**Kick-off: moth-steered robot for the insect neurobiology laboratory**

Our group wants to know how a male silkmoth finds a pheromone source. We need a small wheeled robot that the moth's own neck-nerve signals steer in place of its body. The laboratory workshop will build three a year, with outside shops for what it can't make.

**The animal**
- The moth, under 1 g, lies belly up with its neck nerves under saline. It is prepared on the bench, then moved to the robot and off again without tools.
- Its antennae must be no more than 20 mm above the floor, with free air ahead.
- Its thorax must stay within 10 mm of the point about which the robot turns.

**Recording**
- Two glass suction pipettes, 1.0 mm outside diameter, pick up the left and right nerves. A Luer syringe draws the nerves in and is then taken away.
- Each tip needs 4 mm of fine adjustment in three directions, settable to 0.05 mm, and must hold while driving.
- Spikes are about 0.1 mV, between 200 Hz and 2.5 kHz. They are amplified and counted on board. No cable may leave the robot.

**Driving**
- Up to 80 mm/s forward and 1.5 rad/s in turning, at times both together.
- A 5% slope and 0.8 m/s² together must neither spill the saline nor bare the nerves.
- One hour per charge at a mean draw of 2 W.
- An overhead camera must read position and heading in dim light.

**Limits**
- At most 650 g. Ready to run, at most 280 mm wide with all leads and 130 mm high, to pass the wind tunnel's hatch.
- Indoor use on a smooth floor, with occasional drips of saline.
- Parts and outside work: about EUR 4,000 per robot.

The designer's answer:

**What the wheels must deliver**

At the 650 g limit, slope and acceleration ask 0.65 × (9.81 × 0.05 + 0.8) = 0.84 N. On a 36 mm tyre that is 7.5 mN m per wheel, or 15 mN m if one wheel does all the work in a turn. With the wheels 125 mm apart, 80 mm/s plus 1.5 rad/s asks 80 + 1.5 × 62.5 = 174 mm/s of the outer wheel, or 92 rpm.

A 6 V micro gearmotor with a 150:1 gearhead would give 30 mN m rated and 120 mN m at stall, but only 100 rpm without load, and 88 rpm when one wheel does all the work. With a 100:1 gearhead it gives 20 mN m rated, 80 mN m at stall and 150 rpm without load, enough for both torque and speed. A magnetic encoder on each motor closes the speed loop.

**The moth rides on the axle**

On top of a ready-made platform the antennae would be far above 20 mm. Ahead of the wheels they could be low, but 60 mm of lead would sweep the animal sideways at 90 mm/s in a fast turn. So the moth lies between the two motors, with its thorax centred 1.6 mm behind the axle. One ball caster, 96 mm behind the axle, carries the tail.

This sets the motor's length. From the chassis wall to the tray there are 27 mm. Gearhead, can and encoder take 9 + 12 + 5 = 26 mm. A 15 mm can would need 29 mm, so the short type it is. The wheel's hub sits directly on the gearhead's shaft, because an outboard bearing would add width and a second wall.

**A bath that lifts out**

A bath built into the robot would put the microscope work between wheels and arms. Instead, a resin cup carries wax, saline and moth. Two dowels locate it on a steel seat plate, a magnet holds it, and a ball-headed pin lifts it out. Its shape is curved and unique, and at three a year printing needs no mould.

The saline surface is about 16 mm long, so it tilts by 8.1 × (0.05 + 0.8/9.81) = 1.1 mm at its ends. It stands 1.3 mm over the nerves and 1.7 mm under the lowest lip. The neck is waxed into a notch of the front wall, so the head stays dry.

**A frame folded from sheet**

Milled plates would cost more, and a printed frame would not screen the motors. The frame is laser-cut and folded 5052 aluminium: 1.5 mm for chassis, cheeks and column, 1.0 mm for covers, tray and battery seats. Each bend has an inner radius of one thickness.

One folded piece makes the column, the deck and a 120 mm beam for the arms. Alone, its 27 × 1.5 mm column would give way by 0.3 mm per newton at the deck (1 × 79.5³ / (3 × 70,000 × 7.6)), which is too much between a nerve and its pipette. Two upright cheeks under the deck take that load in their own plane.

**Reaching a nerve with two fingers**

Two bought micromanipulators would take much of both the mass and the budget. Motors on the slides would add weight and noise for a setting made once per moth. So each arm is our own and set by hand: an 8 mm ball swivel for aim, then three stacked dovetail slides, then a small wrist and two knuckles.

The carriage of one slide is the base of the next, so three axes need four milled bodies. Both arms use the same pieces, apart from the colours of one clamp and the lead tape. The bodies are 6061 aluminium, black anodised.

An M2.5 lead screw moves each slide 0.45 mm per turn, so 0.05 mm is 40° of knob. Travel is ±2.5 mm. The thread's lead angle is 3.7°, below its friction angle, so the setting stays. A spring of about 2 N/mm, compressed 5 to 10 mm, pushes with 10 to 20 N and takes up the thread's play. A bowed spring-steel gib takes up the dovetail's. I estimate 5 N of slide friction, still to be measured.

**Glass, suction and wire**

A clear acrylic holder lets the user see bubbles. A screw cap squeezes an O-ring onto the glass, and half a turn frees it. The silver wire hangs from a brass terminal that unscrews for renewal. The suction tube runs to a bought three-way Luer stopcock on the beam. Once the stopcock is shut, the syringe can go.

**Hearing 0.1 mV beside two motors**

One stage with all the gain would saturate on the electrode's offset. The preamplifier therefore has a gain of 19.5, which turns 0.3 V of offset into 5.9 V, within an 8.4 V rail. The main amplifier, passing 150 Hz to 3.2 kHz, adds up to 500. A 0.1 mV spike can reach 0.98 V at the converter. The preamplifiers sit on the deck near the arms, and folded covers screen the motors.

A single lithium pack with converters would be lighter but would put switching noise on the amplifiers. I use three 8.4 V NiMH blocks: two in series for a split amplifier supply, one for controller and motors. Between the cheeks the third would hang over the controller's plugs and be awkward to change, so it sits outside the right chassis wall.

**Leads that let the arms move**

Screened leads and suction tubes hang in wide loops and are taped to the electrode rods. The bath's three wires end in one keyed plug behind the column. Motor leads pass grommets in holes that are open downward, so covers and bulkhead go on over leads with their plugs fitted.

**Building and servicing**

Motors, covers, battery seats, caster, cheeks and controller go onto the open chassis. The motor leads are plugged in while the controller is still reachable. Tray, bulkhead and column follow, then boards, stopcocks, swivels, batteries, wheels, seat plate and bath. The arms are built on the bench and clamped on, and the electrodes come last. To change the moth, raise the arms, pull the bath plug and lift the cup.

**Check against the brief**

- Moth on and off without tools: met; finger screws, plug and magnet.
- Antennae height: met, about 14 mm of the 20 mm allowed, with free air ahead.
- Thorax to turning point: met, 6.4 mm at its rear end, within the 10 mm.
- Pipette and syringe: met; 1.05 mm bores and Luer ports.
- Fine adjustment: travel met, 5 mm where 4 mm is asked. A step of 0.05 mm is 40° of knob, but it relies on the estimated slide friction: to be tested, as is holding while driving.
- Spikes: gain and band suffice on paper; noise to be tested. Counting on board isn't shown: the controller's sampling rate and threshold have to be worked out.
- No outside cable: met, by radio and batteries.
- Speed: met by these sums. Both peaks together ask 92 rpm, against 150 × (1 − 7.5/80) = 136 rpm with the slope's load shared, and 150 × (1 − 15/80) = 122 rpm if one wheel does all the work.
- Saline: met for steady tilt, with about half a millimetre left over the nerves; sloshing to be tested.
- One hour at 2 W: the amplifiers and lamps take 16.8 V × 20 mA = 0.34 W, with all three lamps in series on the same 10 mA. The remaining 1.66 W empties the 1.68 Wh drive block in 61 minutes, with no reserve: to be tested. As its 0.2 Ah is rated over five hours and NiMH gives less in one, I expect a miss: the drive block must get more capacity before release. At the continuous rated torque of 20 mN m it lasts about 50 minutes. The 100:1 gearheads take more current for the same pull than 150:1 would, so the hour's run must be tested with them.
- Camera: two like red lamps 64 mm apart would give position and the direction of the axle, but not which way is forward. So a third stands 17 mm behind the right one, where no lead hides it. The lamp that stands alone is always the left one, which settles the heading: met on paper, tracking in dim light to be tested.
- Mass: 520 g by estimate against 650 g, but not shown yet: pieces, fitted boards and leads have to be added up.
- Size: met, about 240 mm wide over the leads (limit 280 mm) and 115 mm high over the lever of a shut stopcock (limit 130 mm).
- Drips of saline: covers and bulkhead shield motors and controller from the bath, but the boards on the deck lie open. They need a coating or a cover, which isn't in the model yet.
- Cost: not costed; parts and outside work need quotes to set against the EUR 4,000 before release. Own slides, shared pieces, folded sheet and bought motors and stopcocks serve it.

Weak spots: each wheel's middle overhangs its gearhead's plain bushes by about 20 mm. This stays open until the load on the bushes is worked out and compared with what the motor's maker allows. The outer battery shifts the centre of mass 4 to 5 mm to the right. The swivels' range is cut where an arm meets the frame.

design.py (build123d, millimetres) builds the pieces and their assembly, and ends with product, the parts list, where each made piece names the folder of its shop programs. Its other words: bodies: what moves as one, the first standing still; joins: how the copies of a body hold; joints: a tree, each at 0 in the pose drawn; stops: copies that meet at the end of a range; couples: gears, screws, belts and cables; rolls: how it runs on the floor; springs: their two ends; cables: drawn only; order: each copy with the way it comes from, and how far; show: about six seconds of the product at work; along: threaded on before the wire is fixed; yearly: how many are made in a year; spec: the ratings, loads, sizes and flows of such a product; drives: what moves each axis; tools: tool points with their payload; tolerances: datums, sizes and fits that matter, by piece. Part 1 of 3:

FILE: design.py
"""Brain-machine hybrid robot: a silkmoth's neck nerves steer two wheels. Front is -y, the axle lies along x; left and right are as seen from the front."""
from functools import cache
from math import cos, radians, sin, sqrt, tan

from build123d import *


LEFT, RIGHT = SIDES = -1, 1
UP, DOWN, FORE, REAR = (0, 0, 1), (0, 0, -1), (0, -1, 0), (0, 1, 0)
BASED = Align.CENTER, Align.CENTER, Align.MIN
HUNG = Align.CENTER, Align.CENTER, Align.MAX
M16_CLEAR, M2_CLEAR, M25_CLEAR = 1.8, 2.4, 2.7
PITCH = {1.6: 0.35, 2: 0.4, 2.5: 0.45}
EDGE, KNURL_EDGE, FINE_TIP = 0.3, 0.4, 0.5  # chamfers of shaft ends, bores and knurls
RELIEF_WIDE, RELIEF_DEEP, RUN_OUT = 1.2, 0.55, 1
DRILL_POINT, CUP_ANGLE = 118, 140

# Frame; every bend has an inner radius of one thickness
THICK, THIN = 1.5, 1.0
FLOOR_Z = 6.5
FLOOR_TOP = FLOOR_Z + THICK
WALL_X, WALL_TOP = 43, 28
NOSE_Y, WALL_END_Y = -12.5, 78
TAIL_X, TAIL_Y = 24, 112
NOTCH_X, NOTCH_Y = 16, 14
CHEEK_X, CHEEK_LIP_X = 23, 9.5
CHEEK_NOSE = (20, 12), (20, 20), (48, 50)
CHEEK_FOOT_Y, CHEEK_TOP_Y = 40, (48, 70)
CHEEK_TAIL = (78, 32), (TAIL_Y, 16)
POST_X, POST_Y, POST_HIGH = 14.5, (44, 108), 8
CHEEK_SCREW_Y, POWER_SCREW_Y = 53, 65
DECK_TOP = 89.5
DECK_Z = DECK_TOP - THICK
COLUMN_Y, COLUMN_WIDE = 24, 27
COLUMN_FOOT_Y, COLUMN_SCREW, COLUMN_CLEAR, CLINCH_HOLE = 36, (8, 32), 2.9, 4.2  # two M2.5 clinch nuts in the foot
BEAM_X, BEAM_END_Y, BEAM_LIP = 60, 38, 7
DECK_X, DECK_STEP_Y, DECK_TAIL_X, DECK_END_Y = 34, 62, 27, 84
COVER_X, COVER_END_Y, COVER_GAP = 15.5, 10.5, 0.3
COVER_FOOT_Y, COVER_SCREW_X, COVER_SCREW_Y = 20, (26.5, 32.5), 16.5
COVER_NOTCH = 35.5, 25  # x and z of the rear wall's corner that clears the motor bracket
COVER_ARCH = 5, 23  # half width and z of the inner wall's arch round the encoder's disc
COVER_WIRE = 22, 19  # x and z of the hole for the motor lead
GROMMET_HOLE, GROMMET_BORE, GROMMET_D, GROMMET_LIP, GROMMET_SLIT = 6, 3, 8.5, 1.5, 0.2
LEAD_SLOT, LEAD_SLOT_Z = 3, 14  # each hole is open downward, so cover and bulkhead go down over a lead that has its plug on
TRAY_X, TRAY_Y, TRAY_WALL_Y = 14.5, -7, 22.5
TRAY_TOP = FLOOR_TOP + THIN
BULKHEAD_X, BULKHEAD_Y, BULKHEAD_TOP = 21, (27.5, 39), 55
COLUMN_Z = TRAY_TOP + THIN  # it stands on the bulkhead's foot
BULKHEAD_WIRE = 16, 26  # x and z of the holes for the motor leads
SCREEN_THICK, SCREEN_Z, SCREEN_WIDE, SCREEN_CORNER = 0.5, (11, 51), 26, 6
SCREEN_HOLE, SCREEN_PITCH, SCREEN_SCREW_Z = 1.2, 2.2, 46

# Batteries: IEC 6HR61 blocks, lying on edge
CELL_WIDE, CELL_HIGH, CELL_LONG, CELL_STUD, CELL_SNAPS = 17.5, 26.5, 46, 2.5, 12.7
CELL_X, CELL_Y, CELL_Z = 32.25, 32, 22
CELL_SEAM = 5
SHELF_WIDE, SHELF_LEG, SHELF_Y, SHELF_FOOT, SHELF_SCREW = 16, 8, (32, 69), 9, 5.5
LIP_WIDE, LIP_HIGH, LIP_PLAY = 3, 3.5, 0.4  # lips stop each block at both ends, either side of its snap
OUTER_CELL = 53, 28, 13.5
OUTER_SCREW_Y, OUTER_SCREW_Z, OUTER_Y = (16.5, 23), 23, (13, 52)
STRAP_AT, STRAP_WIDE, STRAP_THICK = 27, 7, 0.4
FENCE_AT, FENCE_LONG, FENCE_HIGH = (6, 36), 7, 7  # two side lips stop the outer block, so that its snap stays 2 clear of the earthed bracket

# Wheel drives
TYRE_D, TYRE_WIDE, TRACK = 36, 11, 125
AXLE_Z = TYRE_D / 2
RIM_D, RIM_SEAT_D, RIM_WIDE, RIM_LIP, SPOKES = 23, 21, 10, 1.2, 12
TYRE_BORE, RIM_PLAY = 20, 0.3  # the tyre is stretched 5% on its seat; the rim's socket is so much wider than the hub's spigot
HUB_X, HUB_D, HUB_LONG, HUB_NECK_D, HUB_SCREW_Z = 44.5, 9, 10.5, 6.5, 4
HUB_SHOULDER = TRACK / 2 - RIM_WIDE / 2 - HUB_X
HUB_BORE_DEEP, SPIGOT_D, SPIGOT_FLATS, SPIGOT_LONG, SPIGOT_TAP = 7.5, 5, 4, 5.5, 6
SHAFT_D, MOTOR_WIDE, MOTOR_HIGH, MOTOR_HOLES, MOTOR_BUSH_D = 3, 10, 12, 9, 4  # the 12 mm gearhead of the N10 motor, on edge
GEARHEAD_LONG, CAN_LONG, ENCODER_LONG = 9, 12, 5  # 27 is free up to the tray; the N20's longer can doesn't fit these covers
BRACKET_LONG, BRACKET_HIGH, BRACKET_THICK, BRACKET_WEB = 22, 13, 4, 1
BRACKET_SCREW_Y, MOTOR_BUSH_PLAY = 9, 0.1
PILOT_D, PILOT_HOLE = 12.8, 13  # the bracket's web is a pilot in the chassis wall
MOTOR_X = WALL_X - THICK
CASTER_Y, CASTER_BALL_D, CASTER_D, CASTER_HOLES = 96, 9.5, 13, 19

BOARD = 1.6
PAD_LONG, PAD_WIDE, PAD_HIGH, PAD_HOLES = 19, 5.5, 8.6, 13
AMP_Z = DECK_TOP + PAD_HIGH
AMP_SIZE, AMP_X, AMP_Y = (25, 41), 13.5, 61
AMP_FRONT_Y, AMP_REAR_HOLE = -17.5, (-9, 17.5)
AMP_HOLES = (-PAD_HOLES / 2, AMP_FRONT_Y), (PAD_HOLES / 2, AMP_FRONT_Y), AMP_REAR_HOLE
PREAMP_SIZE, PREAMP_X, PREAMP_Y, PREAMP_PAD_X = (32, 19), 43, 48.5, -13
PREAMP_HOLES = (PREAMP_PAD_X, -PAD_HOLES / 2), (PREAMP_PAD_X, PAD_HOLES / 2)
TEST_PIN_X, TEST_PIN_Y, TEST_PIN_HOLE = (-9, 10.5), 7.9, 1  # output and ground; the board has them along both edges, and the rear pair is fitted
POWER_GAP = 2
POWER_Z = DECK_TOP + POWER_GAP
POWER_X, POWER_TAIL_X, POWER_Y = 36, 27, (59, 79, 92)
LAMPS, LAMP_RAISED = ((-32, 63), (32, 63), (30, 80)), 6  # the third, behind the right one, tells the camera which way is forward
AMP_REAR_SCREWS = [(side * AMP_X + AMP_REAR_HOLE[0], AMP_Y + AMP_REAR_HOLE[1]) for side in SIDES]
POWER_SCREWS = [(side * POST_X, POWER_SCREW_Y) for side in SIDES]
PAD_SCREWS = [(side * AMP_X + x, AMP_Y + y) for side in SIDES for x, y in AMP_HOLES[:2]] + [(side * (PREAMP_X + x), PREAMP_Y + y) for side in SIDES for x, y in PREAMP_HOLES]
POSTS = [(side * POST_X, y) for side in SIDES for y in POST_Y]
CONTROL_WIDE, CONTROL_Y = 41, (40, TAIL_Y)
CONTROL_Z = FLOOR_TOP + THICK + POST_HIGH
SOCKET_HIGH = 4.5
# The middle of each socket on its board
PREAMP_SOCKETS = {"electrode": (13, 0), "link": (-7, 0)}
AMP_SOCKET = 4, 17.3
POWER_SOCKETS = {"batteries": (0, 87.5), "controller": (9.5, 87.5), ("amplifier", LEFT): (-10.5, 87.5), ("amplifier", RIGHT): (19.5, 87.5),
                 **{("preamplifier", side): (side * 32, 73) for side in SIDES}}
CONTROL_SOCKETS = {"battery": (16.5, 96), "signals": (-17, 96), **{("motor", side): (side * 17, 56) for side in SIDES}}

# Stopcocks: x of the plug, its tilt about the beam and its turn
COCK_Y, COCK_TUBE_D, COCK_COLLAR_D, COCK_LONG, TIE_AT, TIE_D = 31.5, 5.5, 10, 19, 8, 0.5
COCK_Z = DECK_TOP + COCK_COLLAR_D / 2
COCKS = {LEFT: (-25, 78, 0), RIGHT: (11.5, -24, 180)}
LUER_D, LUER_TAPER, LUER_DEEP, LUER_IN, LUER_WEDGE = 4.3, 0.06, 7.5, 5.8, 0.02  # ISO 80369-7: the socket's mouth and depth, how far the cone enters, and how tight
ADAPTER_D, ADAPTER_GRIP, COCK_BORE = 5.5, (1.7, 4.2), 2
BARB_D, BARB_NECK_D, BARB_BORE, BARB_LONG, BARB_CONE = 1.6, 1.2, 0.8, 5.5, 2  # for the 2 x 1 silicone suction tube, at both its ends
TIES_X = [x + way * TIE_AT for x, _, _ in COCKS.values() for way in SIDES]
TIE_HOLES = [(x, COCK_Y + way * (COCK_TUBE_D + TIE_D) / 2) for x in TIES_X for way in SIDES]

# Mount swivel, about the centre of its ball
BALL_AT = 60, 30, 71.5
BALL_D, SOCKET_D, SOCKET_X = 8, 12, (-8.5, 3.5)
SEAT_ANGLE, SEAT_THROAT = 30, 6.5  # half the angle of the ball's cone, too wide to lock itself; it holds 0.25 N m with 0.3 N m on the screw, and eases with it
LOCK_THREAD, LOCK_D, LOCK_HEAD, LOCK_LONG, FINE_PITCH = 9, 16, 4, 7.5, 0.75
LOCK_TAP_X, LOCK_CUP = -1.2, 3.5  # the tap goes nearly four pitches past the screw's last full turn; the screw bears on the ball with a shallow cup
STEM_FLAT, STEM_FLAT_LONG = 0.3, 4.5  # for the rod clamp's set screw
HANGER_WIDE, HANGER_X, HANGER_ARM, HANGER_ARM_X, STUD_X = 6, -3, 4.5, -16, (-13, -7.5)
FORK_WIDE, FORK_DEEP = 3, 4
HANGER_TOP = DECK_Z - BALL_AT[2]
STUDS = [(side * (BALL_AT[0] + x), BALL_AT[1]) for side in SIDES for x in STUD_X]
ROD_D, ROD_BORE, ROD_PRESS = 3, 3.03, 2.97
BALL_STEM, CLAMP_AT, CLAMP_X, CLAMP_Y, CLAMP_EYE_R, CLAMP_RISE, CLAMP_CORNER = 18, 15, (-2.3, 6.7), (-14, 4.5), 3.2, 6.5, 1.6
# The clamp is slit along the mount rod, and the thin wall across from the slit is its hinge. It holds 0.12 N m by finger, 0.35 with 0.15 N m on a driver
JAW_END_Y, JAW_HALF, JAW_BORE, JAW_SLIT, JAW_SCREW = -5, 4, 3.02, 0.6, (4.4, -9.5)
JAW_SCREW_LONG, JAW_KNOB_D, JAW_COLLAR_D, JAW_COLLAR, DRIVER_SLOT = 9, 7, 4.5, 1, 1
MOUNT_ROD_LONG, ROD_SEAT, ROD_SEAT_DEEP = 55, 3.5, 4
THUMB_THREAD, THUMB_LONG, THUMB_D, THUMB_HEAD, THUMB_WALL = 2.5, 4.5, 6, 4, 2.5

# One dovetail slide, about its lead screw: it travels along x, its knob is at +x
TRAVEL, LEAD_D = 2.5, 2.5  # travel each way
LEAD_PITCH = PITCH[LEAD_D]
KNOB_TURNS = 360 * TRAVEL / LEAD_PITCH  # degrees
RAIL_ROOT, RAIL_TOP, RAIL_WIDE, RAIL_ANGLE, GROOVE_TOP = -5.5, -2.7, 6, 60, -2.5
RAIL_WAIST = RAIL_WIDE / 2 - (RAIL_TOP - RAIL_ROOT) / tan(radians(RAIL_ANGLE))
PLATE_Z, BASE_PLATE_Z, BASE_ROD_X = -7.5, -10, 2
CARRIAGE_LONG, CARRIAGE_Y, CARRIAGE_TOP = 10, (-6, 4.5), 3.7
POST_FACE = CARRIAGE_LONG / 2 + TRAVEL  # the carriage stops on it
RAIL_BACK = -POST_FACE  # the carriage never leaves the rail
GIB_WIDE, GIB_THICK, GIB_RISE, GIB_ROOM = 2.6, 0.6, 0.7, 0.3
GIB_RELIEF, GIB_RELIEF_LONG = 0.35, 8.4
GIB_BOW = 0.15  # 12 N at 77 N/mm, half a turn past touching; a quarter turn more or less does too. The straight leaf lies so far in the rail
GIB_SCREW_D, GIB_SCREW_LONG, GIB_SCREW_X, GIB_SCREW_Z, GIB_HOLE = 1.6, 3, 1.6, -4, 0.6
PIN_D, PIN_LONG, PIN_X, PIN_TOP, PIN_SLOT, PIN_SLOT_Z = 1.5, 5, -6, -1.2, 2, -0.5  # a pin in the rail stops the carriage in a slot of its end
PIN_SLOT_X = -(PIN_X + PIN_D / 2 + TRAVEL)
POST_END, BARREL_D, BARREL_END, LONG_BARREL_END = 10, 7, 17, 20
# The lead screw is turned in one piece with its collar and goes in from the pocket. The knob sits on a square, drawn up to the journal's shoulder by a slotted nut
JOURNAL_D, JOURNAL_PLAY, END_FLOAT = 3, 0.04, 0.15  # the spring keeps the knob on the barrel; the collar takes the thrust only at the pin's stop
LEAD_TIP_X, COLLAR_X, COLLAR_D = -3.5, 8.5, 3.5
SQUARE, SQUARE_LONG, KNOB_PILOT_D, KNOB_STUD_D, KNOB_STUD_END, STUD_RUN_OUT = 2.1, 2.6, 2.15, 2, 6.3, 0.8
SPRING_D, SPRING_WIRE, SPRING_COILS, SPRING_FREE, POCKET_D, POCKET_END = 4.9, 0.6, 8, 17.5, 5.1, 15  # 10 to 21 N against 5 N of friction
SPRING_LONG = POCKET_END - CARRIAGE_LONG / 2
KNOB_D, KNOB_LONG, KNOB_WEB, KNOB_RECESS_D, KNOB_BOSS_D, KNOB_BOSS = 9.5, 6.5, 3.8, 6.5, 5, 0.3
KNOB_NUT_D, KNOB_NUT_HIGH, KNOB_NUT_SLOT = 4.5, 2, (1, 0.8)  # DIN 546 M2
CROSS_DROP = CARRIAGE_TOP - RAIL_ROOT
CORNER_DROP, CORNER_SHIFT = 11, RAIL_ROOT - RAIL_BACK
TOOL_ROD_Z, TOOL_ROD_LONG = 4, 30
TOOL_TOP = TOOL_ROD_Z + ROD_D / 2 + THUMB_WALL

# Electrode arm
WRIST_BALL_D, WRIST_NECK_D, WRIST_PRESS, WRIST_THREAD, WRIST_SLOT = 5, 2, 0.025, 6, 3
WRIST_WIDE, WRIST_Y, WRIST_Z, WRIST_ROD_Z = 8, (-4, 7.5), (-3.8, 7.2), 3.7
WRIST_TAP_Y, WRIST_CORE_Y, WRIST_CUP = 0.2, -1, 2.5  # the tap goes over three pitches past the screw's last full turn
WRIST_SLOT_AT = -2, -1  # the slot's end in y and its floor in z
WRIST_KNOB_D, WRIST_KNOB_HEAD, WRIST_KNOB_LONG = 11, 3, 6
GRIP_LONG, GRIP_Y, GRIP_Z, GRIP_STEM_X, GRIP_DROP, GRIP_SEAT = 12, (-4, 4), (-3, 6), 3, 12, 3.5
ARM_LONG, ARM_EYE, ARM_FLAT = 53, 3, 6
ARM_FLAT_THICK = 0.4 * ROD_D
LINK_LONG, LINK_WIDE, LINK_THICK = 21.5, 5, 2.5
HOLDER_WIDE, HOLDER_Z, HOLDER_CORNER, LUG_X, LUG_THICK, PORT_Z = 7, (-16.5, 3.5), 2.4, 7, 2, -5.8
CAP_THREAD, CAP_PITCH, CAP_SPIGOT, CAP_D, CAP_COLLAR, CAP_TIP_D, CAP_LONG = 5, 0.5, 7.8, 6.5, 0.8, 2.4, 8
CAP_NOSE_D, CAP_NOSE, CAP_ROOT_D, CAP_RELIEF, HOLDER_TAP = 3, 2.4, 4.2, 1, 6
CAP_GAP = 0.3  # its collar stays clear: its nose squeezes the 1 x 1 O-ring 15% into the gland's cone and onto the glass; half a turn frees it
GLAND_D, GLAND_Z, GASKET_Z = 3.1, (-9.7, -8.4), -8.6
GLASS_D, GLASS_BORE, GLASS_Z = 1, 1.05, (-34, -7)  # the glass stops on the throat's shoulder
PORT_D, PORT_SUNK, WIRE_PIN_D, GLUE_GAP, THROAT_D = 1.6, 2.5, 1, 0.05, 0.8
# The straight silver wire is soldered into a terminal that unscrews from the holder's top. With its head seated, its nose squeezes a 1 x 1 O-ring 20%
TERMINAL_THREAD, TERMINAL_LONG, TERMINAL_NOSE_D, TERMINAL_NOSE, TERMINAL_ROOT_D, TERMINAL_TAP, SEAL_GAP = 4, 6, 3.2, 2, 3.3, 5, 0.8
TERMINAL_D, TERMINAL_HEAD, TERMINAL_PIN = 6, 2, 5
SILVER_D, SILVER_LONG, SILVER_HOLE, SILVER_SUNK = 0.25, 27, 0.4, 1.5
TERMINAL_Z = HOLDER_Z[1] - TERMINAL_LONG
PIN_SOCKET_D, PIN_SOCKET_LONG, PIN_SOCKET_GAP = 2.2, 7, 0.5  # on the nerve's lead
SLEEVE_LONG, SLEEVE_GAP, SLEEVE_DROP, SLEEVE_SPREAD, SLEEVE_WALL = 22, 8, 6.5, 1.4, 0.3

# Both manipulators are built of the same pieces
# How each arm is set: swivel angles, mount rod, tool rod, wrist, electrode rod, knuckles and the hang of the taped leads
AIM = {LEFT: dict(swivel=(-33, -6, 8), reach=14.5, roll=-30, drop=16, turn=-25, nod=-19, spin=64, slide=35.5, twist=33, elbow=-20, wrist=21, hang=22),
       RIGHT: dict(swivel=(-1, 13, -2), reach=23.5, roll=32, drop=14.5, turn=33, nod=-28, spin=-99, slide=39, twist=7, elbow=9, wrist=-12, hang=30)}
# The bare ball turns all round and tilts 24 degrees each way. From that setting, with the tip drawn back and the other arm raised, it goes so far before its stem, its arm or its tip meets something
SWIVEL_RANGE = {LEFT: {"tilt": [-35, 7], "lean": [-2, 22], "turn": [-40, 5]}, RIGHT: {"tilt": [-10, 25], "lean": [-13, 2], "turn": [-78, 5]}}
DRAWN_BACK, RAISED = {LEFT: {"feed": 1, "reach": 1}, RIGHT: {"traverse": -1, "feed": 1, "reach": 1}}, -40

SEAT_WIDE, SEAT_Y = 18, (-6.5, 13.5)
CHAMBER_Z = TRAY_TOP + THIN
CHAMBER_FRONT, CHAMBER_FOOT, CHAMBER_RIM, CHAMBER_CORNER = -6, (7, 13), (9.5, 16), 3  # half width and rear end of foot and rim
CHAMBER_HIGH, CHAMBER_LOW, CHAMBER_SLOPE = 12, 7.25, 12
CHAMBER_WALL, CHAMBER_BACK, CHAMBER_FLOOR, CHAMBER_STEP = 1.2, 3, 0.8, (6.7, 3.2)  # y and height of the step over magnet and dowels
DOWEL_D, DOWEL_LONG, DOWEL_X, DOWEL_PRESS, DOWEL_PLAY, DOWEL_SLOT = 2, 4, 4.3, 0.02, 0.1, 0.5
MAGNET_D, MAGNET_HIGH, MAGNET_Y, PRINT_PLAY = 4, 2, 9.5, 0.1  # 3 N on the steel seat
DOWELS = [(side * DOWEL_X, MAGNET_Y) for side in SIDES]
HANDLE_D, HANDLE_LONG, HANDLE_BALL, HANDLE_AT, HANDLE_LEAN = 1, 20, 3, (0, 13, 6), 14  # lifts the chamber out, from above the tray's walls
WAX_Z = 13  # the saline, 2.8 deep on it, stands 1.3 over the nerves and 1.7 under the lip; a 5% slope and 0.8 m/s2 tilt it 1.1 at its ends
MOTH_Z, MOTH_SUNK, THORAX, THORAX_Y = 12.9, 0.6, (3, 4.8), 1.6  # the moth is thorax, neck, head and antennae
NECK_D, NECK_Z, HEAD_D, HEAD_Y, NECK_NOTCH = 2, 13.7, 3.2, -7.7, 2.8  # the neck is waxed into a notch of the front wall, so that the head stays dry
NERVE = 0.9, -2.2, 14.5  # the right cervical nerve's cut end, behind the neck
INSECT_PIN_D, INSECT_PIN_LONG, INSECT_PIN_AT, INSECT_PIN_LEAN = 0.4, 9, (0.8, 4.5, 11), 14
BATH_WIRE_X, BATH_WIRE_AT, BATH_WIRE_LEAN, BATH_WIRE_LONG = (-4.5, 4.5, 2.2), (13.5, 19.5), 40, 7.5  # two references and the ground, on pins in the rear wall
BATH_PIN_LONG, BATH_SLEEVE_D, BATH_SLEEVE, WIRE_D = 7, 1.5, (3.5, 7.5), 0.4  # each lead is soldered to its pin, under a sleeve
# The bath's three leads end in one keyed plug. Its socket is bonded behind the column, near the line of both swivels, and anchors the leads from the arms
BATH_SOCKET, BATH_PLUG, BATH_PLUG_IN, BATH_KEY, BATH_PITCH, BATH_SOCKET_Z = (13, 5.7, 8.8), (11, 4, 7.4), 6, (0.4, 2), 2, 64  # without their contacts
BATH_GRIP = 0.02
BATH_MOUTH = COLUMN_WIDE / 2 - (BATH_PLUG[0] - BATH_PLUG_IN) + 1, COLUMN_Y + THICK + BATH_SOCKET[1] / 2, BATH_SOCKET_Z  # the plug's flange stands past the column's edge


def facing(at, way):
    """A place whose z axis points that way: for screws, the way of the head."""
    return Plane(at, z_dir=way).location


def bent(points, thick):
    """The section of a sheet that is folded along this middle line."""
    with BuildSketch() as section:
        with BuildLine():
            FilletPolyline(*points, radius=1.5 * thick)
        trace(line_width=thick)
    return section.sketch.clean()


def outline(points, radius=0, both_sides=False):
    """A polygon with rounded corners; with both_sides, the points are its right half."""
    points = [*points, *((-x, y) for x, y in reversed(points))] if both_sides else list(points)
    turning = sum(a[0] * b[1] - a[1] * b[0] for a, b in zip(points, points[1:] + points[:1]))
    with BuildSketch() as shape:
        Polygon(*(points if turning > 0 else points[::-1]), align=None)
        if radius:
            fillet(shape.vertices(), radius)
    return shape.sketch


def bores(spots, d, plane=Plane.XY, start=-200, end=200):
    """Cuts holes square to the plane, from start to end."""
    with Locations([plane * Pos(x, y, start) for x, y in spots]):
        Cylinder(d / 2, end - start, align=BASED, mode=Mode.SUBTRACT)


def lead_in(d, *mouths):
    """Chamfers the mouths of a bore: each is a point and the way out."""
    with Locations([facing(at, way) for at, way in mouths]):
        Cone(d / 2, d / 2 + EDGE, EDGE, align=HUNG, mode=Mode.SUBTRACT)


def turned(profile):
    """Revolves (radius, z) points about z."""
    revolve(Plane.XZ * outline(profile), Axis.Z)


# ---------------------------------------------------------------- frame

CHASSIS_HOLES = [*POSTS, *((side * x, y) for side in SIDES for x, y in (
    *((x, COVER_SCREW_Y) for x in COVER_SCREW_X), (CELL_X, SHELF_Y[0] - SHELF_SCREW), (CELL_X, SHELF_Y[1] + SHELF_SCREW))),
    *((0, CASTER_Y + way * CASTER_HOLES / 2) for way in SIDES)]
COLUMN_HOLES = [(side * COLUMN_SCREW[0], COLUMN_SCREW[1]) for side in SIDES]


def make_chassis():
    x, z = WALL_X - THICK / 2, FLOOR_Z + THICK / 2
    with BuildPart() as chassis:
        extrude(Plane.XZ.offset(-NOSE_Y) * bent([(-x, WALL_TOP), (-x, z), (x, z), (x, WALL_TOP)], THICK), TAIL_Y - NOSE_Y, dir=REAR)
        with BuildSketch():
            add(outline([(NOTCH_X, NOTCH_Y), (NOTCH_X, NOSE_Y), (WALL_X + 3, NOSE_Y), (WALL_X + 3, WALL_END_Y), (TAIL_X, WALL_END_Y), (TAIL_X, TAIL_Y)], 1.5, True))
        extrude(amount=WALL_TOP, mode=Mode.INTERSECT)
        bores(CHASSIS_HOLES, M2_CLEAR)
        bores([(0, CASTER_Y)], CASTER_D + 0.5)
        bores(COLUMN_HOLES, COLUMN_CLEAR)
        bores([(0, AXLE_Z)], PILOT_HOLE, Plane.YZ)
        bores([(way * BRACKET_SCREW_Y, AXLE_Z) for way in SIDES], M2_CLEAR, Plane.YZ)
        bores([(y, OUTER_SCREW_Z) for y in OUTER_SCREW_Y], M2_CLEAR, Plane.YZ, 0)
    return chassis.part


def make_right_cheek():
    x, low, high = CHEEK_X - THICK / 2, FLOOR_TOP + THICK / 2, DECK_Z - THICK / 2
    front, rear = CHEEK_TOP_Y
    with BuildPart() as cheek:
        extrude(Plane.XZ * bent([(CHEEK_LIP_X, low), (x, low), (x, high), (CHEEK_LIP_X, high)], THICK), TAIL_Y, dir=REAR)
        side = [(CHEEK_FOOT_Y, 0), (CHEEK_FOOT_Y, CHEEK_NOSE[0][1]), *CHEEK_NOSE, (front, DECK_TOP + 3), (rear, DECK_TOP + 3), (rear, CHEEK_NOSE[2][1]), *CHEEK_TAIL, (TAIL_Y, 0)]
        extrude(Plane.YZ * outline(side, 0.8), CHEEK_X, mode=Mode.INTERSECT)
        bores([(POST_X, y) for y in POST_Y], M2_CLEAR, end=WALL_TOP)
        bores([(POST_X, CHEEK_SCREW_Y), (POST_X, POWER_SCREW_Y)], M2_CLEAR, start=WALL_TOP)
    return cheek.part


def make_left_cheek():
    with BuildPart() as cheek:
        add(mirror(make_right_cheek(), Plane.YZ, mode=Mode.PRIVATE))
    return cheek.part


def make_column_and_beam():
    y, low, high = COLUMN_Y + THICK / 2, COLUMN_Z + THICK / 2, DECK_TOP - THICK / 2
    lip = DECK_TOP - BEAM_LIP
    with BuildPart() as column:
        extrude(Plane.YZ * bent([(COLUMN_FOOT_Y, low), (y, low), (y, high), (DECK_END_Y, high)], THICK), BEAM_X, both=True)
        front = [(COLUMN_WIDE / 2, 0), (COLUMN_WIDE / 2, lip), (BEAM_X, lip), (BEAM_X, DECK_TOP + 3)]
        extrude(Plane.XZ * outline(front, 1, True), -DECK_END_Y, mode=Mode.INTERSECT)
        plan = [(BEAM_X, 0), (BEAM_X, BEAM_END_Y), (DECK_X, BEAM_END_Y), (DECK_X, DECK_STEP_Y), (DECK_TAIL_X, DECK_STEP_Y + DECK_X - DECK_TAIL_X), (DECK_TAIL_X, DECK_END_Y)]
        extrude(outline(plan, 1.5, True), DECK_TOP, mode=Mode.INTERSECT)
        bores(COLUMN_HOLES, CLINCH_HOLE, end=WALL_TOP)
        bores([*PAD_SCREWS, *AMP_REAR_SCREWS, *POWER_SCREWS, *STUDS, *((side * POST_X, CHEEK_SCREW_Y) for side in SIDES)], M2_CLEAR, start=WALL_TOP)
        bores(TIE_HOLES, 1.2, start=WALL_TOP)
        bores([(0, SCREEN_SCREW_Z)], M2_CLEAR, Plane.XZ)
    return column.part


def make_right_motor_cover():
    top, front, rear = WALL_TOP - THIN / 2, NOSE_Y + THIN / 2, COVER_END_Y - THIN / 2
    inner, outer, foot = COVER_X + 2 * THIN, WALL_X - THICK - COVER_GAP, FLOOR_TOP + THIN / 2
    skirt, shoulder = FLOOR_TOP + COVER_GAP, WALL_TOP - 2.5 * THIN
    with BuildPart() as cover:
        extrude(Plane.YZ.offset(inner) * bent([(front, skirt), (front, top), (rear, top), (rear, foot), (COVER_FOOT_Y, foot)], THIN), outer - inner)
        extrude(Plane.XZ * outline([(outer - THICK, 0), (outer + 1, 0), (outer + 1, FLOOR_TOP + 4), (outer, FLOOR_TOP + 4), (outer - THICK, FLOOR_TOP + 2.5)]), COVER_FOOT_Y, both=True, mode=Mode.SUBTRACT)  # clears the wall's bend
        extrude(Plane.XZ * outline([(COVER_NOTCH[0], 0), (WALL_X, 0), (WALL_X, COVER_NOTCH[1]), COVER_NOTCH], 1), -COVER_FOOT_Y, mode=Mode.SUBTRACT)
        wall = bent([(COVER_X + THIN / 2, skirt), (COVER_X + THIN / 2, top), (inner + 1, top)], THIN)
        extrude(Plane.XZ.offset(-NOSE_Y - 2 * THIN) * wall, COVER_END_Y - NOSE_Y - 4 * THIN, dir=REAR)
        extrude(Plane.YZ.offset(COVER_X) * outline([(NOSE_Y, skirt), (COVER_END_Y, skirt), (COVER_END_Y, shoulder), (NOSE_Y, shoulder)], 0.5), THIN)
        extrude(Plane.YZ * outline([(COVER_ARCH[0], 0), COVER_ARCH], 2, True), COVER_X + THIN, mode=Mode.SUBTRACT)
        bores([(x, COVER_SCREW_Y) for x in COVER_SCREW_X], M2_CLEAR)
        bores([COVER_WIRE], GROMMET_HOLE, Plane.XZ, end=0)
        left, right = (COVER_WIRE[0] + way * LEAD_SLOT / 2 for way in SIDES)
        slot = [(COVER_X + 1.5 * THIN, 0), (right, 0), (right, COVER_WIRE[1]), (left, COVER_WIRE[1]), (left, LEAD_SLOT_Z), (COVER_X + 1.5 * THIN, LEAD_SLOT_Z)]
        extrude(Plane.XZ * outline(slot, 0.5), -COVER_FOOT_Y, mode=Mode.SUBTRACT)
    return cover.part


def make_left_motor_cover():
    with BuildPart() as cover:
        add(mirror(make_right_motor_cover(), Plane.YZ, mode=Mode.PRIVATE))
    return cover.part


def make_moth_tray():
    x, z, tongue = TRAY_X - THIN / 2, FLOOR_TOP + THIN / 2, TRAY_X - 2.5 * THIN
    with BuildPart() as tray:
        extrude(Plane.XZ.offset(-TRAY_Y) * bent([(-x, WALL_TOP), (-x, z), (x, z), (x, WALL_TOP)], THIN), TRAY_WALL_Y - TRAY_Y, dir=REAR)
        extrude(Plane.XY.offset(FLOOR_TOP) * outline([(tongue, 0), (tongue, COLUMN_FOOT_Y)], 1.5, True), THIN)
        bores(COLUMN_HOLES, COLUMN_CLEAR)
        bores(DOWELS, DOWEL_D + 2 * DOWEL_PLAY)
    return tray.part


def make_bulkhead():
    toe, back = BULKHEAD_Y
    y, z = back - THIN / 2, TRAY_TOP + THIN / 2
    left, right = (BULKHEAD_WIRE[0] + way * LEAD_SLOT / 2 for way in SIDES)
    with BuildPart() as bulkhead:
        extrude(Plane.YZ * bent([(toe, z), (y, z), (y, BULKHEAD_TOP + 3)], THIN), BULKHEAD_X, both=True)
        front = [(left, 0), (left, BULKHEAD_WIRE[1]), (right, BULKHEAD_WIRE[1]), (right, LEAD_SLOT_Z), (BULKHEAD_X, LEAD_SLOT_Z), (BULKHEAD_X, BULKHEAD_TOP)]
        extrude(Plane.XZ * outline(front, 1, True), -back, mode=Mode.INTERSECT)
        bores(COLUMN_HOLES, COLUMN_CLEAR)
        bores([(side * BULKHEAD_WIRE[0], BULKHEAD_WIRE[1]) for side in SIDES], GROMMET_HOLE, Plane.XZ)
    return bulkhead.part


def screen_holes():
    """Staggered perforations that keep clear of the edge and of the screw."""
    low, high = SCREEN_Z
    rise = SCREEN_PITCH * sin(radians(60))
    spots = [((k + row % 2 / 2) * SCREEN_PITCH, low + 2 + row * rise) for row in range(20) for k in range(-5, 6)]
    return [(x, z) for x, z in spots if abs(x) < SCREEN_WIDE / 2 - 1.5 and abs(x) + z < SCREEN_WIDE / 2 + high - SCREEN_CORNER - 2.2 and sqrt(x * x + (z - SCREEN_SCREW_Z) ** 2) > 3.2]


def make_screen():
    low, high = SCREEN_Z
    with BuildPart() as screen:
        with BuildSketch():
            add(outline([(SCREEN_WIDE / 2, low), (SCREEN_WIDE / 2, high - SCREEN_CORNER), (SCREEN_WIDE / 2 - SCREEN_CORNER, high)], 1, True))
            with Locations(screen_holes()):
                Circle(SCREEN_HOLE / 2, mode=Mode.SUBTRACT)
            with Locations((0, SCREEN_SCREW_Z)):
                Circle(M2_CLEAR / 2, mode=Mode.SUBTRACT)
        extrude(amount=SCREEN_THICK)
    return screen.part


def cradle(y, z):
    """The middle line of a strip under the block that begins at y and lies on z, with a lip at each end."""
    front, rear = y - LIP_PLAY - THIN / 2, y + CELL_LONG + LIP_PLAY + THIN / 2
    return [(front, z + LIP_HIGH), (front, z - THIN / 2), (rear, z - THIN / 2), (rear, z + LIP_HIGH)]


def make_battery_shelf():
    front, rear = SHELF_Y
    low, high = FLOOR_TOP + THIN / 2, CELL_Z - THIN / 2
    line = [(front - SHELF_FOOT, low), (front + THIN / 2, low), (front + THIN / 2, high), (rear - THIN / 2, high), (rear - THIN / 2, low), (rear + SHELF_FOOT, low)]
    with BuildPart() as shelf:
        extrude(Plane.YZ * bent(line, THIN), SHELF_LEG / 2, both=True)
        with Locations((0, (front + rear) / 2, high)):
            Box(SHELF_WIDE, rear - front - 5 * THIN, THIN)
        for side in SIDES:
            extrude(Plane.YZ.offset(side * (SHELF_WIDE - LIP_WIDE) / 2) * bent(cradle(CELL_Y, CELL_Z), THIN), LIP_WIDE / 2, both=True)
        bores([(0, front - SHELF_SCREW), (0, rear + SHELF_SCREW)], M2_CLEAR)
    return shelf.part


def make_battery_bracket():
    x, y, z = OUTER_CELL
    front, step = OUTER_Y
    line, fence = cradle(y, z), x + CELL_WIDE / 2 + LIP_PLAY + THIN / 2
    with BuildPart() as bracket:
        extrude(Plane.XZ.offset(-front) * bent([(WALL_X + THIN / 2, WALL_TOP - 1), (WALL_X + THIN / 2, z - THIN / 2), (x, z - THIN / 2)], THIN), step - front, dir=REAR)
        with Locations((x, y + CELL_LONG / 2, z)):
            Box(SHELF_WIDE, CELL_LONG - 3 * THIN, THIN, align=HUNG)
        for side, strip in zip(SIDES, (line[1:], line)):  # the arm takes the place of the inner front lip
            extrude(Plane.YZ.offset(x + side * (SHELF_WIDE - LIP_WIDE) / 2) * bent(strip, THIN), LIP_WIDE / 2, both=True)
        for at in FENCE_AT:
            extrude(Plane.XZ.offset(-y - at) * bent([(x, z - THIN / 2), (fence, z - THIN / 2), (fence, z + FENCE_HIGH)], THIN), FENCE_LONG, dir=REAR)
        bores([(y, OUTER_SCREW_Z) for y in OUTER_SCREW_Y], M2_CLEAR, Plane.YZ)
    return bracket.part


def make_board_pad():
    with BuildPart() as pad:
        with BuildSketch():
            RectangleRounded(PAD_LONG, PAD_WIDE, 1)
        extrude(amount=PAD_HIGH)
        bores([(way * PAD_HOLES / 2, 0) for way in SIDES], M2_CLEAR)
    return pad.part


# ---------------------------------------------------------------- wheel drives

MOTOR_SCREWS = [(0, way * MOTOR_HOLES / 2) for way in SIDES]


def make_motor_bracket():
    with BuildPart() as bracket:
        with BuildSketch():
            RectangleRounded(BRACKET_LONG, BRACKET_HIGH, 1)
        extrude(amount=-BRACKET_THICK)
        Cylinder(PILOT_D / 2, BRACKET_WEB, align=BASED)
        chamfer(bracket.edges().group_by(Axis.Z)[-1], EDGE)
        Box(MOTOR_WIDE + 0.4, BRACKET_HIGH, BRACKET_THICK, align=HUNG, mode=Mode.SUBTRACT)
        bores([(0, 0)], MOTOR_BUSH_D + MOTOR_BUSH_PLAY)
        lead_in(MOTOR_BUSH_D + MOTOR_BUSH_PLAY, ((0, 0, 0), DOWN))
        bores(MOTOR_SCREWS, M16_CLEAR)
        bores([(way * BRACKET_SCREW_Y, 0) for way in SIDES], 2)
    return bracket.part


def make_gearmotor():
    with BuildPart() as motor:
        with BuildSketch():
            RectangleRounded(MOTOR_WIDE, MOTOR_HIGH, 0.8)
        extrude(amount=-GEARHEAD_LONG)
        with BuildSketch(Plane.XY.offset(-GEARHEAD_LONG)):
            Circle(MOTOR_HIGH / 2)
            Rectangle(MOTOR_WIDE, MOTOR_HIGH, mode=Mode.INTERSECT)
        extrude(amount=-CAN_LONG)
        with Locations((0, 0, -GEARHEAD_LONG - CAN_LONG)):  # encoder board with its sensors, and magnet disc
            Box(MOTOR_WIDE + 1, MOTOR_HIGH, ENCODER_LONG / 2, align=HUNG)
            Cylinder(4, ENCODER_LONG, align=HUNG)
        Cylinder(MOTOR_BUSH_D / 2, 0.7, align=BASED)
        bores([(0, 0)], SHAFT_D + 0.04, start=-8)
        bores(MOTOR_SCREWS, 1.6, start=-2.8)
    return motor.part


def make_gearmotor_shaft():
    with BuildPart() as shaft:
        with Locations((0, 0, -8)):
            Cylinder(SHAFT_D / 2, 18, align=BASED)
        with Locations((-SHAFT_D / 2, 0, 2)):
            Box(1, SHAFT_D, 8, align=BASED, mode=Mode.SUBTRACT)
    return shaft.part


HUB_END = HUB_SHOULDER + SPIGOT_LONG
HUB_PROFILE = [(HUB_D / 2 - EDGE, 0), (HUB_D / 2, EDGE), (HUB_D / 2, HUB_LONG - EDGE), (HUB_D / 2 - EDGE, HUB_LONG), (HUB_NECK_D / 2, HUB_LONG),
               (HUB_NECK_D / 2, HUB_SHOULDER), (SPIGOT_D / 2, HUB_SHOULDER), (SPIGOT_D / 2, HUB_END - EDGE), (SPIGOT_D / 2 - EDGE, HUB_END)]


def make_hub():
    with BuildPart() as hub:
        turned([(0, 0), *HUB_PROFILE, (0, HUB_END)])
        with Locations(*((way * (SPIGOT_FLATS / 2 + 1), 0, HUB_SHOULDER) for way in SIDES)):
            Box(2, SPIGOT_D, SPIGOT_LONG, align=BASED, mode=Mode.SUBTRACT)
        bores([(0, 0)], ROD_BORE, end=HUB_BORE_DEEP)
        lead_in(ROD_BORE, ((0, 0, 0), DOWN))
        bores([(0, 0)], 2, start=HUB_END - SPIGOT_TAP)
        bores([(0, HUB_SCREW_Z)], 2.5, Plane.YZ, end=0)
    return hub.part


def make_rim():
    lip, seat, well, web = RIM_D / 2, RIM_SEAT_D / 2, RIM_SEAT_D / 2 - 1.3, RIM_WIDE - 3
    with BuildPart() as rim:
        turned([(well, 0), (lip, 0), (lip, RIM_LIP), (seat, RIM_LIP), (seat, RIM_WIDE - RIM_LIP), (lip, RIM_WIDE - RIM_LIP), (lip, RIM_WIDE), (well, RIM_WIDE)])
        turned([(0, 0), (4, 0), (4, web + 1), (2.5, RIM_WIDE + 0.5), (0, RIM_WIDE + 0.5)])
        with PolarLocations(0, SPOKES):
            add(extrude(Plane.XZ * outline([(3, web - 2), (well + 0.5, web - 2), (well + 0.5, RIM_WIDE - 0.3), (3, RIM_WIDE - 1.3)]), 0.6, both=True, mode=Mode.PRIVATE))
        with BuildSketch():  # socket for the hub's flats
            Circle((SPIGOT_D + RIM_PLAY) / 2)
            Rectangle(SPIGOT_FLATS + RIM_PLAY, SPIGOT_D + 1, mode=Mode.INTERSECT)
        extrude(amount=SPIGOT_LONG + 0.5, mode=Mode.SUBTRACT)
        bores([(0, 0)], M2_CLEAR)
    return rim.part


def make_tyre():
    side, seat = TYRE_WIDE / 2, RIM_WIDE / 2 - RIM_LIP
    with BuildPart() as tyre:
        with BuildSketch(Plane.XZ) as section:
            add(outline([(TYRE_BORE / 2, -seat), (RIM_D / 2, -seat), (RIM_D / 2, -side), (TYRE_D / 2, -side), (TYRE_D / 2, side), (RIM_D / 2, side), (RIM_D / 2, seat), (TYRE_BORE / 2, seat)]))
            fillet(section.vertices().group_by(Axis.X)[-1], 3)
            with Locations(*((TYRE_D / 2, z) for z in (-2.6, -0.9, 0.9, 2.6))):
                Rectangle(0.8, 0.4, mode=Mode.SUBTRACT)
        revolve(axis=Axis.Z)
    return tyre.part


def make_caster_housing():
    with BuildPart() as housing:
        with Locations((0, 0, 2 - CASTER_BALL_D / 2)):
            Cylinder(CASTER_D / 2, 9.5, align=BASED)
        with BuildSketch(Plane.XY.offset(FLOOR_Z - CASTER_BALL_D / 2)):
            SlotCenterToCenter(CASTER_HOLES, 7, rotation=90)
            Circle(CASTER_D / 2 + 1.5)
        extrude(amount=-1.5)
        Sphere(CASTER_BALL_D / 2 + 0.03, mode=Mode.SUBTRACT)
        bores([(0, way * CASTER_HOLES / 2) for way in SIDES], M2_CLEAR)
    return housing.part


def make_caster_ball():
    with BuildPart() as ball:
        Sphere(CASTER_BALL_D / 2)
    return ball.part


# ---------------------------------------------------------------- mount swivel

SEAT_APEX = BALL_D / 2 / sin(radians(SEAT_ANGLE))  # of the cone that touches the ball; its mouth is as wide as the ball
SEAT_X = SEAT_APEX - BALL_D / 2 / tan(radians(SEAT_ANGLE))


def make_ball_socket():
    inner, outer = SOCKET_X
    with BuildPart() as socket:
        with BuildSketch(Plane.YZ.offset(inner)):
            Circle(SOCKET_D / 2)
        extrude(amount=outer - inner)
        with BuildSketch(Plane.YZ.offset(HANGER_X)) as hanger:
            Circle(SOCKET_D / 2)
            Rectangle(HANGER_WIDE, HANGER_TOP, align=(Align.CENTER, Align.MIN))
            fillet(hanger.vertices().filter_by_position(Axis.Y, 1, SOCKET_D / 2), 3)
        extrude(amount=outer - HANGER_X)
        with Locations((HANGER_ARM_X, 0, HANGER_TOP)):
            Box(HANGER_X - HANGER_ARM_X, HANGER_WIDE, HANGER_ARM, align=(Align.MIN, Align.CENTER, Align.MAX))
        with BuildSketch(Plane.YZ):
            SlotCenterPoint((0, HANGER_TOP), (0, HANGER_TOP - FORK_DEEP + FORK_WIDE / 2), FORK_WIDE)
        extrude(amount=outer, mode=Mode.SUBTRACT)
        bores([(0, 0)], LOCK_THREAD - FINE_PITCH, Plane.YZ, inner, SEAT_X)
        bores([(0, 0)], LOCK_THREAD, Plane.YZ, inner, LOCK_TAP_X)
        with Locations(Plane.YZ.offset(SEAT_X)):
            Cone(BALL_D / 2, 0, SEAT_APEX - SEAT_X, align=BASED, mode=Mode.SUBTRACT)
        bores([(0, 0)], SEAT_THROAT, Plane.YZ, 0)
        lead_in(SEAT_THROAT, ((outer, 0, 0), (1, 0, 0)))
        bores([(x, 0) for x in STUD_X], 2, start=HANGER_TOP - HANGER_ARM)
    return socket.part


def ball_stud(ball_d, stem_d, long):
    with BuildPart() as stud:
        Sphere(ball_d / 2)
        turned([(0, 0), (stem_d / 2, 0), (stem_d / 2, long - EDGE), (stem_d / 2 - EDGE, long), (0, long)])
    return stud.part


WRIST_STEM = GRIP_DROP - GRIP_Z[1] + GRIP_SEAT


def make_ball_stud():
    with BuildPart() as stud:
        add(ball_stud(BALL_D, ROD_D, BALL_STEM))
        with Locations((0, ROD_D / 2, CLAMP_AT)):
            Box(ROD_D, 2 * STEM_FLAT, STEM_FLAT_LONG, mode=Mode.SUBTRACT)
    return stud.part


def make_wrist_ball():
    return ball_stud(WRIST_BALL_D, WRIST_NECK_D + WRIST_PRESS, WRIST_STEM)


def cup_deep(cup):
    return cup / 2 / tan(radians(CUP_ANGLE / 2))


def cup_stands(ball_d, cup):
    """How far the tip of a cupped screw stands from the centre of its ball."""
    return ball_d / 2 / sin(radians(CUP_ANGLE / 2)) - cup_deep(cup)


def knurled_screw(thread, long, head_d, head, cup=0):
    """Its tip, flat or cupped, stands on z = 0; a fine thread ends in a relief, a coarse one runs out."""
    tip = FINE_TIP if thread > THUMB_THREAD else EDGE
    with BuildPart() as screw:
        turned([(0, 0), (thread / 2 - tip, 0), (thread / 2, tip), (thread / 2, long), (head_d / 2 - KNURL_EDGE, long), (head_d / 2, long + KNURL_EDGE),
                (head_d / 2, long + head - KNURL_EDGE), (head_d / 2 - KNURL_EDGE, long + head), (0, long + head)])
        if thread > THUMB_THREAD:
            with Locations((0, 0, long - RELIEF_WIDE)):
                add(tube(thread, thread - 2 * RELIEF_DEEP, RELIEF_WIDE), mode=Mode.SUBTRACT)
        if cup:
            Cone(cup / 2, 0, cup_deep(cup), align=BASED, mode=Mode.SUBTRACT)
    return screw.part


def make_lock_screw():
    return knurled_screw(LOCK_THREAD, LOCK_LONG, LOCK_D, LOCK_HEAD, LOCK_CUP)


def make_wrist_screw():
    return knurled_screw(WRIST_THREAD, WRIST_KNOB_LONG, WRIST_KNOB_D, WRIST_KNOB_HEAD, WRIST_CUP)


def make_thumb_screw():
    return knurled_screw(THUMB_THREAD, THUMB_LONG, THUMB_D, THUMB_HEAD)


def make_mount_thumb_screw():
    """It bears on a narrow collar, and has a slot for a driver."""
    with BuildPart() as screw:
        add(knurled_screw(THUMB_THREAD, JAW_SCREW_LONG + JAW_COLLAR, JAW_KNOB_D, THUMB_HEAD))
        with Locations((0, 0, JAW_SCREW_LONG)):
            Cylinder(JAW_COLLAR_D / 2, JAW_COLLAR, align=BASED)
        with Locations((0, 0, JAW_SCREW_LONG + JAW_COLLAR + THUMB_HEAD)):
            Box(JAW_KNOB_D, DRIVER_SLOT, DRIVER_SLOT, align=HUNG, mode=Mode.SUBTRACT)
    return screw.part


CLAMP_TOP = CLAMP_RISE + JAW_HALF


def make_rod_clamp():
    (hinge, ear), (nose, back) = CLAMP_X, CLAMP_Y
    with BuildPart() as clamp:
        side = [(back, -CLAMP_EYE_R), (back, CLAMP_EYE_R), (JAW_END_Y, CLAMP_EYE_R), (JAW_END_Y, CLAMP_TOP), (nose, CLAMP_TOP), (nose, CLAMP_RISE - JAW_HALF), (-CLAMP_EYE_R, -CLAMP_EYE_R)]
        extrude(Plane.YZ.offset(hinge) * outline(side, CLAMP_CORNER), ear - hinge)
        bores([(0, 0)], ROD_BORE, Plane.YZ)
        bores([(0, CLAMP_RISE)], JAW_BORE, Plane.XZ)
        lead_in(ROD_BORE, *(((x, 0, 0), (way, 0, 0)) for x, way in zip(CLAMP_X, SIDES)))
        lead_in(JAW_BORE, ((0, nose, CLAMP_RISE), FORE))
        with Locations((0, 0, CLAMP_RISE)):
            Box(ear, -2 * nose, JAW_SLIT, align=(Align.MIN, Align.CENTER, Align.CENTER), mode=Mode.SUBTRACT)
        bores([JAW_SCREW], THUMB_THREAD)
        bores([JAW_SCREW], M25_CLEAR, start=CLAMP_RISE)
        bores([(0, 0)], 2.5, Plane.ZX, start=0)
    return clamp.part


def ground_rod(long):
    with BuildPart() as rod:
        Cylinder(ROD_D / 2, long, align=BASED)
        chamfer(rod.edges().filter_by(GeomType.CIRCLE), EDGE)
    return rod.part

# ---------------------------------------------------------------- manipulator

FLANK_SIN, FLANK_COS = sin(radians(RAIL_ANGLE)), cos(radians(RAIL_ANGLE))
GIB_SPACE = (GIB_THICK + GIB_ROOM) / FLANK_SIN


def dovetail(top, wider=0):
    """The rail's section up to that height, or the groove that is so much wider on the gib's side."""
    half = RAIL_WAIST + (top - RAIL_ROOT) / tan(radians(RAIL_ANGLE))
    return outline([(RAIL_WAIST, RAIL_ROOT), (half, top), (-half - wider, top), (-RAIL_WAIST - wider, RAIL_ROOT)])


@cache
def slide_rail(plate_z, barrel_end):
    """Plate, dovetail rail with the hole of its stop pin, and the post and barrel of the lead screw."""
    flank_top = RAIL_ROOT + (BARREL_D / 2 - RAIL_WAIST) * tan(radians(RAIL_ANGLE))
    with BuildPart() as rail:
        with BuildSketch(Plane.YZ.offset(RAIL_BACK)):
            add(outline([(CARRIAGE_LONG / 2, plate_z), (CARRIAGE_LONG / 2, RAIL_ROOT)], both_sides=True))
            add(dovetail(RAIL_TOP))
        extrude(amount=POST_END - RAIL_BACK)
        with BuildSketch(Plane.YZ.offset(POST_FACE)):
            add(outline([(RAIL_WAIST, RAIL_ROOT), (BARREL_D / 2, flank_top), (BARREL_D / 2, 0)], both_sides=True))
        extrude(amount=POST_END - POST_FACE)
        with BuildSketch(Plane.YZ.offset(POST_FACE)):
            Circle(BARREL_D / 2)
        extrude(amount=barrel_end - POST_FACE)
        bores([(PIN_X, 0)], PIN_D, start=PIN_TOP - PIN_LONG)
        bores([(0, 0)], POCKET_D, Plane.YZ, 0, POCKET_END)
        bores([(0, 0)], JOURNAL_D, Plane.YZ, 0)
        lead_in(JOURNAL_D, ((barrel_end, 0, 0), (1, 0, 0)))
    return rail.part


def carriage_block(top):
    with BuildPart() as block:
        extrude(Plane.YZ * outline([(CARRIAGE_Y[0], RAIL_ROOT), (CARRIAGE_Y[1], RAIL_ROOT), (CARRIAGE_Y[1], top), (CARRIAGE_Y[0], top)]), CARRIAGE_LONG / 2, both=True)
    return block.part


@cache
def carriage_cuts():
    """The dovetail groove, the threads of the lead screw and the gib's screws, and a slot for the stop pin in each end: the carriage runs either way round."""
    with BuildPart() as cuts:
        extrude(Plane.YZ * dovetail(GROOVE_TOP, GIB_SPACE), CARRIAGE_LONG / 2, both=True)
        Cylinder(LEAD_D / 2, CARRIAGE_LONG, rotation=(0, 90, 0))
        with Locations(*(Plane.XZ * Pos(way * GIB_SCREW_X, GIB_SCREW_Z) for way in SIDES)):
            Cylinder(GIB_SCREW_D / 2, -CARRIAGE_Y[0], align=BASED)
        with BuildSketch(Plane.XY.offset(GROOVE_TOP)):
            for way in SIDES:
                SlotCenterPoint((way * CARRIAGE_LONG / 2, 0), (way * (PIN_SLOT_X + PIN_SLOT / 2), 0), PIN_SLOT)
            Rectangle(CARRIAGE_LONG, PIN_SLOT, mode=Mode.INTERSECT)
        extrude(amount=PIN_SLOT_Z - GROOVE_TOP)
    return cuts.part


# The gib on its carriage, with y up the rail's flank; each screw's 90 degree point bears on the upper and lower rim of its hole
GIB_PLACE = Pos(0, -RAIL_WAIST, RAIL_ROOT) * Rot(180 - RAIL_ANGLE, 0, 0) * Pos(0, GIB_RISE, -GIB_BOW)
GIB_HOLE_Y = (GIB_SCREW_Z - RAIL_ROOT + (GIB_THICK - GIB_BOW + GIB_HOLE / 2) * FLANK_COS) / FLANK_SIN - GIB_RISE
GIB_POINT_Y = (GIB_PLACE * Pos(0, GIB_HOLE_Y, GIB_THICK)).position.Y + GIB_HOLE / 2 * FLANK_SIN


def make_gib():
    with BuildPart() as gib:
        with Locations((0, GIB_WIDE / 2, 0)):
            Box(CARRIAGE_LONG, GIB_WIDE, GIB_THICK, align=BASED)
            Box(GIB_RELIEF_LONG, GIB_WIDE, GIB_RELIEF, align=BASED, mode=Mode.SUBTRACT)
        bores([(way * GIB_SCREW_X, GIB_HOLE_Y) for way in SIDES], GIB_HOLE)
    return gib.part


def make_gib_screw():
    with BuildPart() as screw:
        turned([(0, 0), (GIB_SCREW_D / 2, GIB_SCREW_D / 2), (GIB_SCREW_D / 2, GIB_SCREW_LONG), (0, GIB_SCREW_LONG)])
        with BuildSketch(Plane.XY.offset(GIB_SCREW_LONG)):
            RegularPolygon(0.35, 6, major_radius=False)
        extrude(amount=-1, mode=Mode.SUBTRACT)
    return screw.part


CROSS_CARRIAGE = Location((0, 0, -CROSS_DROP), (0, 0, 90))
CORNER_CARRIAGE = Plane((-CORNER_SHIFT, 0, -CORNER_DROP), x_dir=(0, 1, 0), z_dir=(1, 0, 0)).location


def make_slide_base():
    with BuildPart() as base:
        add(slide_rail(BASE_PLATE_Z, LONG_BARREL_END))
        bores([(BASE_ROD_X, 0)], ROD_PRESS, end=BASE_PLATE_Z + ROD_SEAT_DEEP)
        lead_in(ROD_PRESS, ((BASE_ROD_X, 0, BASE_PLATE_Z), DOWN))
    return base.part


def make_cross_slide():
    with BuildPart() as slide:
        add(slide_rail(PLATE_Z, BARREL_END))
        with Locations(CROSS_CARRIAGE):
            add(carriage_block(CARRIAGE_TOP))
            add(carriage_cuts(), mode=Mode.SUBTRACT)
    return slide.part


def make_corner_slide():
    with BuildPart() as slide:
        add(slide_rail(PLATE_Z, BARREL_END))
        with Locations(CORNER_CARRIAGE):
            add(carriage_block(CARRIAGE_TOP))
            add(carriage_cuts(), mode=Mode.SUBTRACT)
    return slide.part


def make_tool_slide():
    with BuildPart() as slide:
        add(carriage_block(TOOL_TOP))
        chamfer(slide.edges().filter_by(Axis.Y).group_by(Axis.Z)[-1], 2)
        add(carriage_cuts(), mode=Mode.SUBTRACT)
        bores([(0, TOOL_ROD_Z)], ROD_BORE, Plane.XZ)
        lead_in(ROD_BORE, *(((0, y, TOOL_ROD_Z), (0, way, 0)) for y, way in zip(CARRIAGE_Y, SIDES)))
        bores([(0, 0)], THUMB_THREAD, start=TOOL_ROD_Z)
    return slide.part


JOURNAL_R = (JOURNAL_D - JOURNAL_PLAY) / 2


def lead_screw_profile(barrel_end):
    """From the tip to the knob's stud; the barrel ends at z = 0."""
    tip, collar, floor = (x - barrel_end for x in (LEAD_TIP_X, COLLAR_X, POCKET_END - END_FLOAT))
    lead, stud = LEAD_D / 2, KNOB_STUD_D / 2
    return [(lead - EDGE, tip), (lead, tip + EDGE), (lead, collar), (COLLAR_D / 2 - EDGE, collar), (COLLAR_D / 2, collar + EDGE), (COLLAR_D / 2, floor), (JOURNAL_R, floor),
            (JOURNAL_R, SQUARE_LONG - JOURNAL_R + stud), (stud, SQUARE_LONG), (stud, KNOB_STUD_END - EDGE), (stud - EDGE, KNOB_STUD_END)]


def lead_screw(barrel_end):
    with BuildPart() as spindle:
        turned([(0, LEAD_TIP_X - barrel_end), *lead_screw_profile(barrel_end), (0, KNOB_STUD_END)])
        with BuildSketch():
            Circle(JOURNAL_D)
            Rectangle(SQUARE - JOURNAL_PLAY, SQUARE - JOURNAL_PLAY, mode=Mode.SUBTRACT)
        extrude(amount=SQUARE_LONG, mode=Mode.SUBTRACT)
    return spindle.part


def make_lead_screw():
    return lead_screw(BARREL_END)


def make_long_lead_screw():
    return lead_screw(LONG_BARREL_END)


def make_slide_knob():
    rim, pilot = KNOB_D / 2, KNOB_PILOT_D / 2
    with BuildPart() as knob:
        turned([(pilot, 0), (KNOB_BOSS_D / 2, 0), (KNOB_BOSS_D / 2, KNOB_BOSS), (rim - KNURL_EDGE, KNOB_BOSS), (rim, KNOB_BOSS + KNURL_EDGE),
                (rim, KNOB_LONG - KNURL_EDGE), (rim - KNURL_EDGE, KNOB_LONG), (KNOB_RECESS_D / 2, KNOB_LONG), (KNOB_RECESS_D / 2, KNOB_WEB), (pilot, KNOB_WEB)])
        Box(SQUARE, SQUARE, KNOB_WEB, align=BASED, mode=Mode.SUBTRACT)
    return knob.part


def make_knob_nut():
    with BuildPart() as nut:
        add(tube(KNOB_NUT_D, KNOB_STUD_D, KNOB_NUT_HIGH))
        with Locations((0, 0, KNOB_NUT_HIGH)):
            Box(KNOB_NUT_D, *KNOB_NUT_SLOT, align=HUNG, mode=Mode.SUBTRACT)
    return nut.part


def tube(outer, inner, long):
    with BuildPart() as part:
        Cylinder(outer / 2, long, align=BASED)
        bores([(0, 0)], inner)
    return part.part


def make_slide_spring():
    return tube(SPRING_D, SPRING_D - 2 * SPRING_WIRE, SPRING_LONG)


# ---------------------------------------------------------------- electrode arm

def make_wrist_socket():
    front, back = WRIST_Y
    with BuildPart() as socket:
        extrude(Plane.XZ.offset(-back) * outline([(WRIST_WIDE / 2, z) for z in WRIST_Z], 1, True), back - front)
        Sphere(WRIST_BALL_D / 2, rotation=(90, 0, 0), mode=Mode.SUBTRACT)
        bores([(0, 0)], WRIST_THREAD - FINE_PITCH, Plane.XZ, end=-WRIST_CORE_Y)
        bores([(0, 0)], WRIST_THREAD, Plane.XZ, end=-WRIST_TAP_Y)
        with BuildSketch(Plane.XY.offset(WRIST_SLOT_AT[1])):  # slot for the stem
            SlotCenterPoint((0, back), (0, WRIST_SLOT_AT[0]), WRIST_SLOT)
        extrude(amount=WRIST_Z[0], mode=Mode.SUBTRACT)
        bores([(0, 0)], ROD_PRESS, start=0)
        lead_in(ROD_PRESS, ((0, 0, WRIST_Z[1]), UP))
    return socket.part
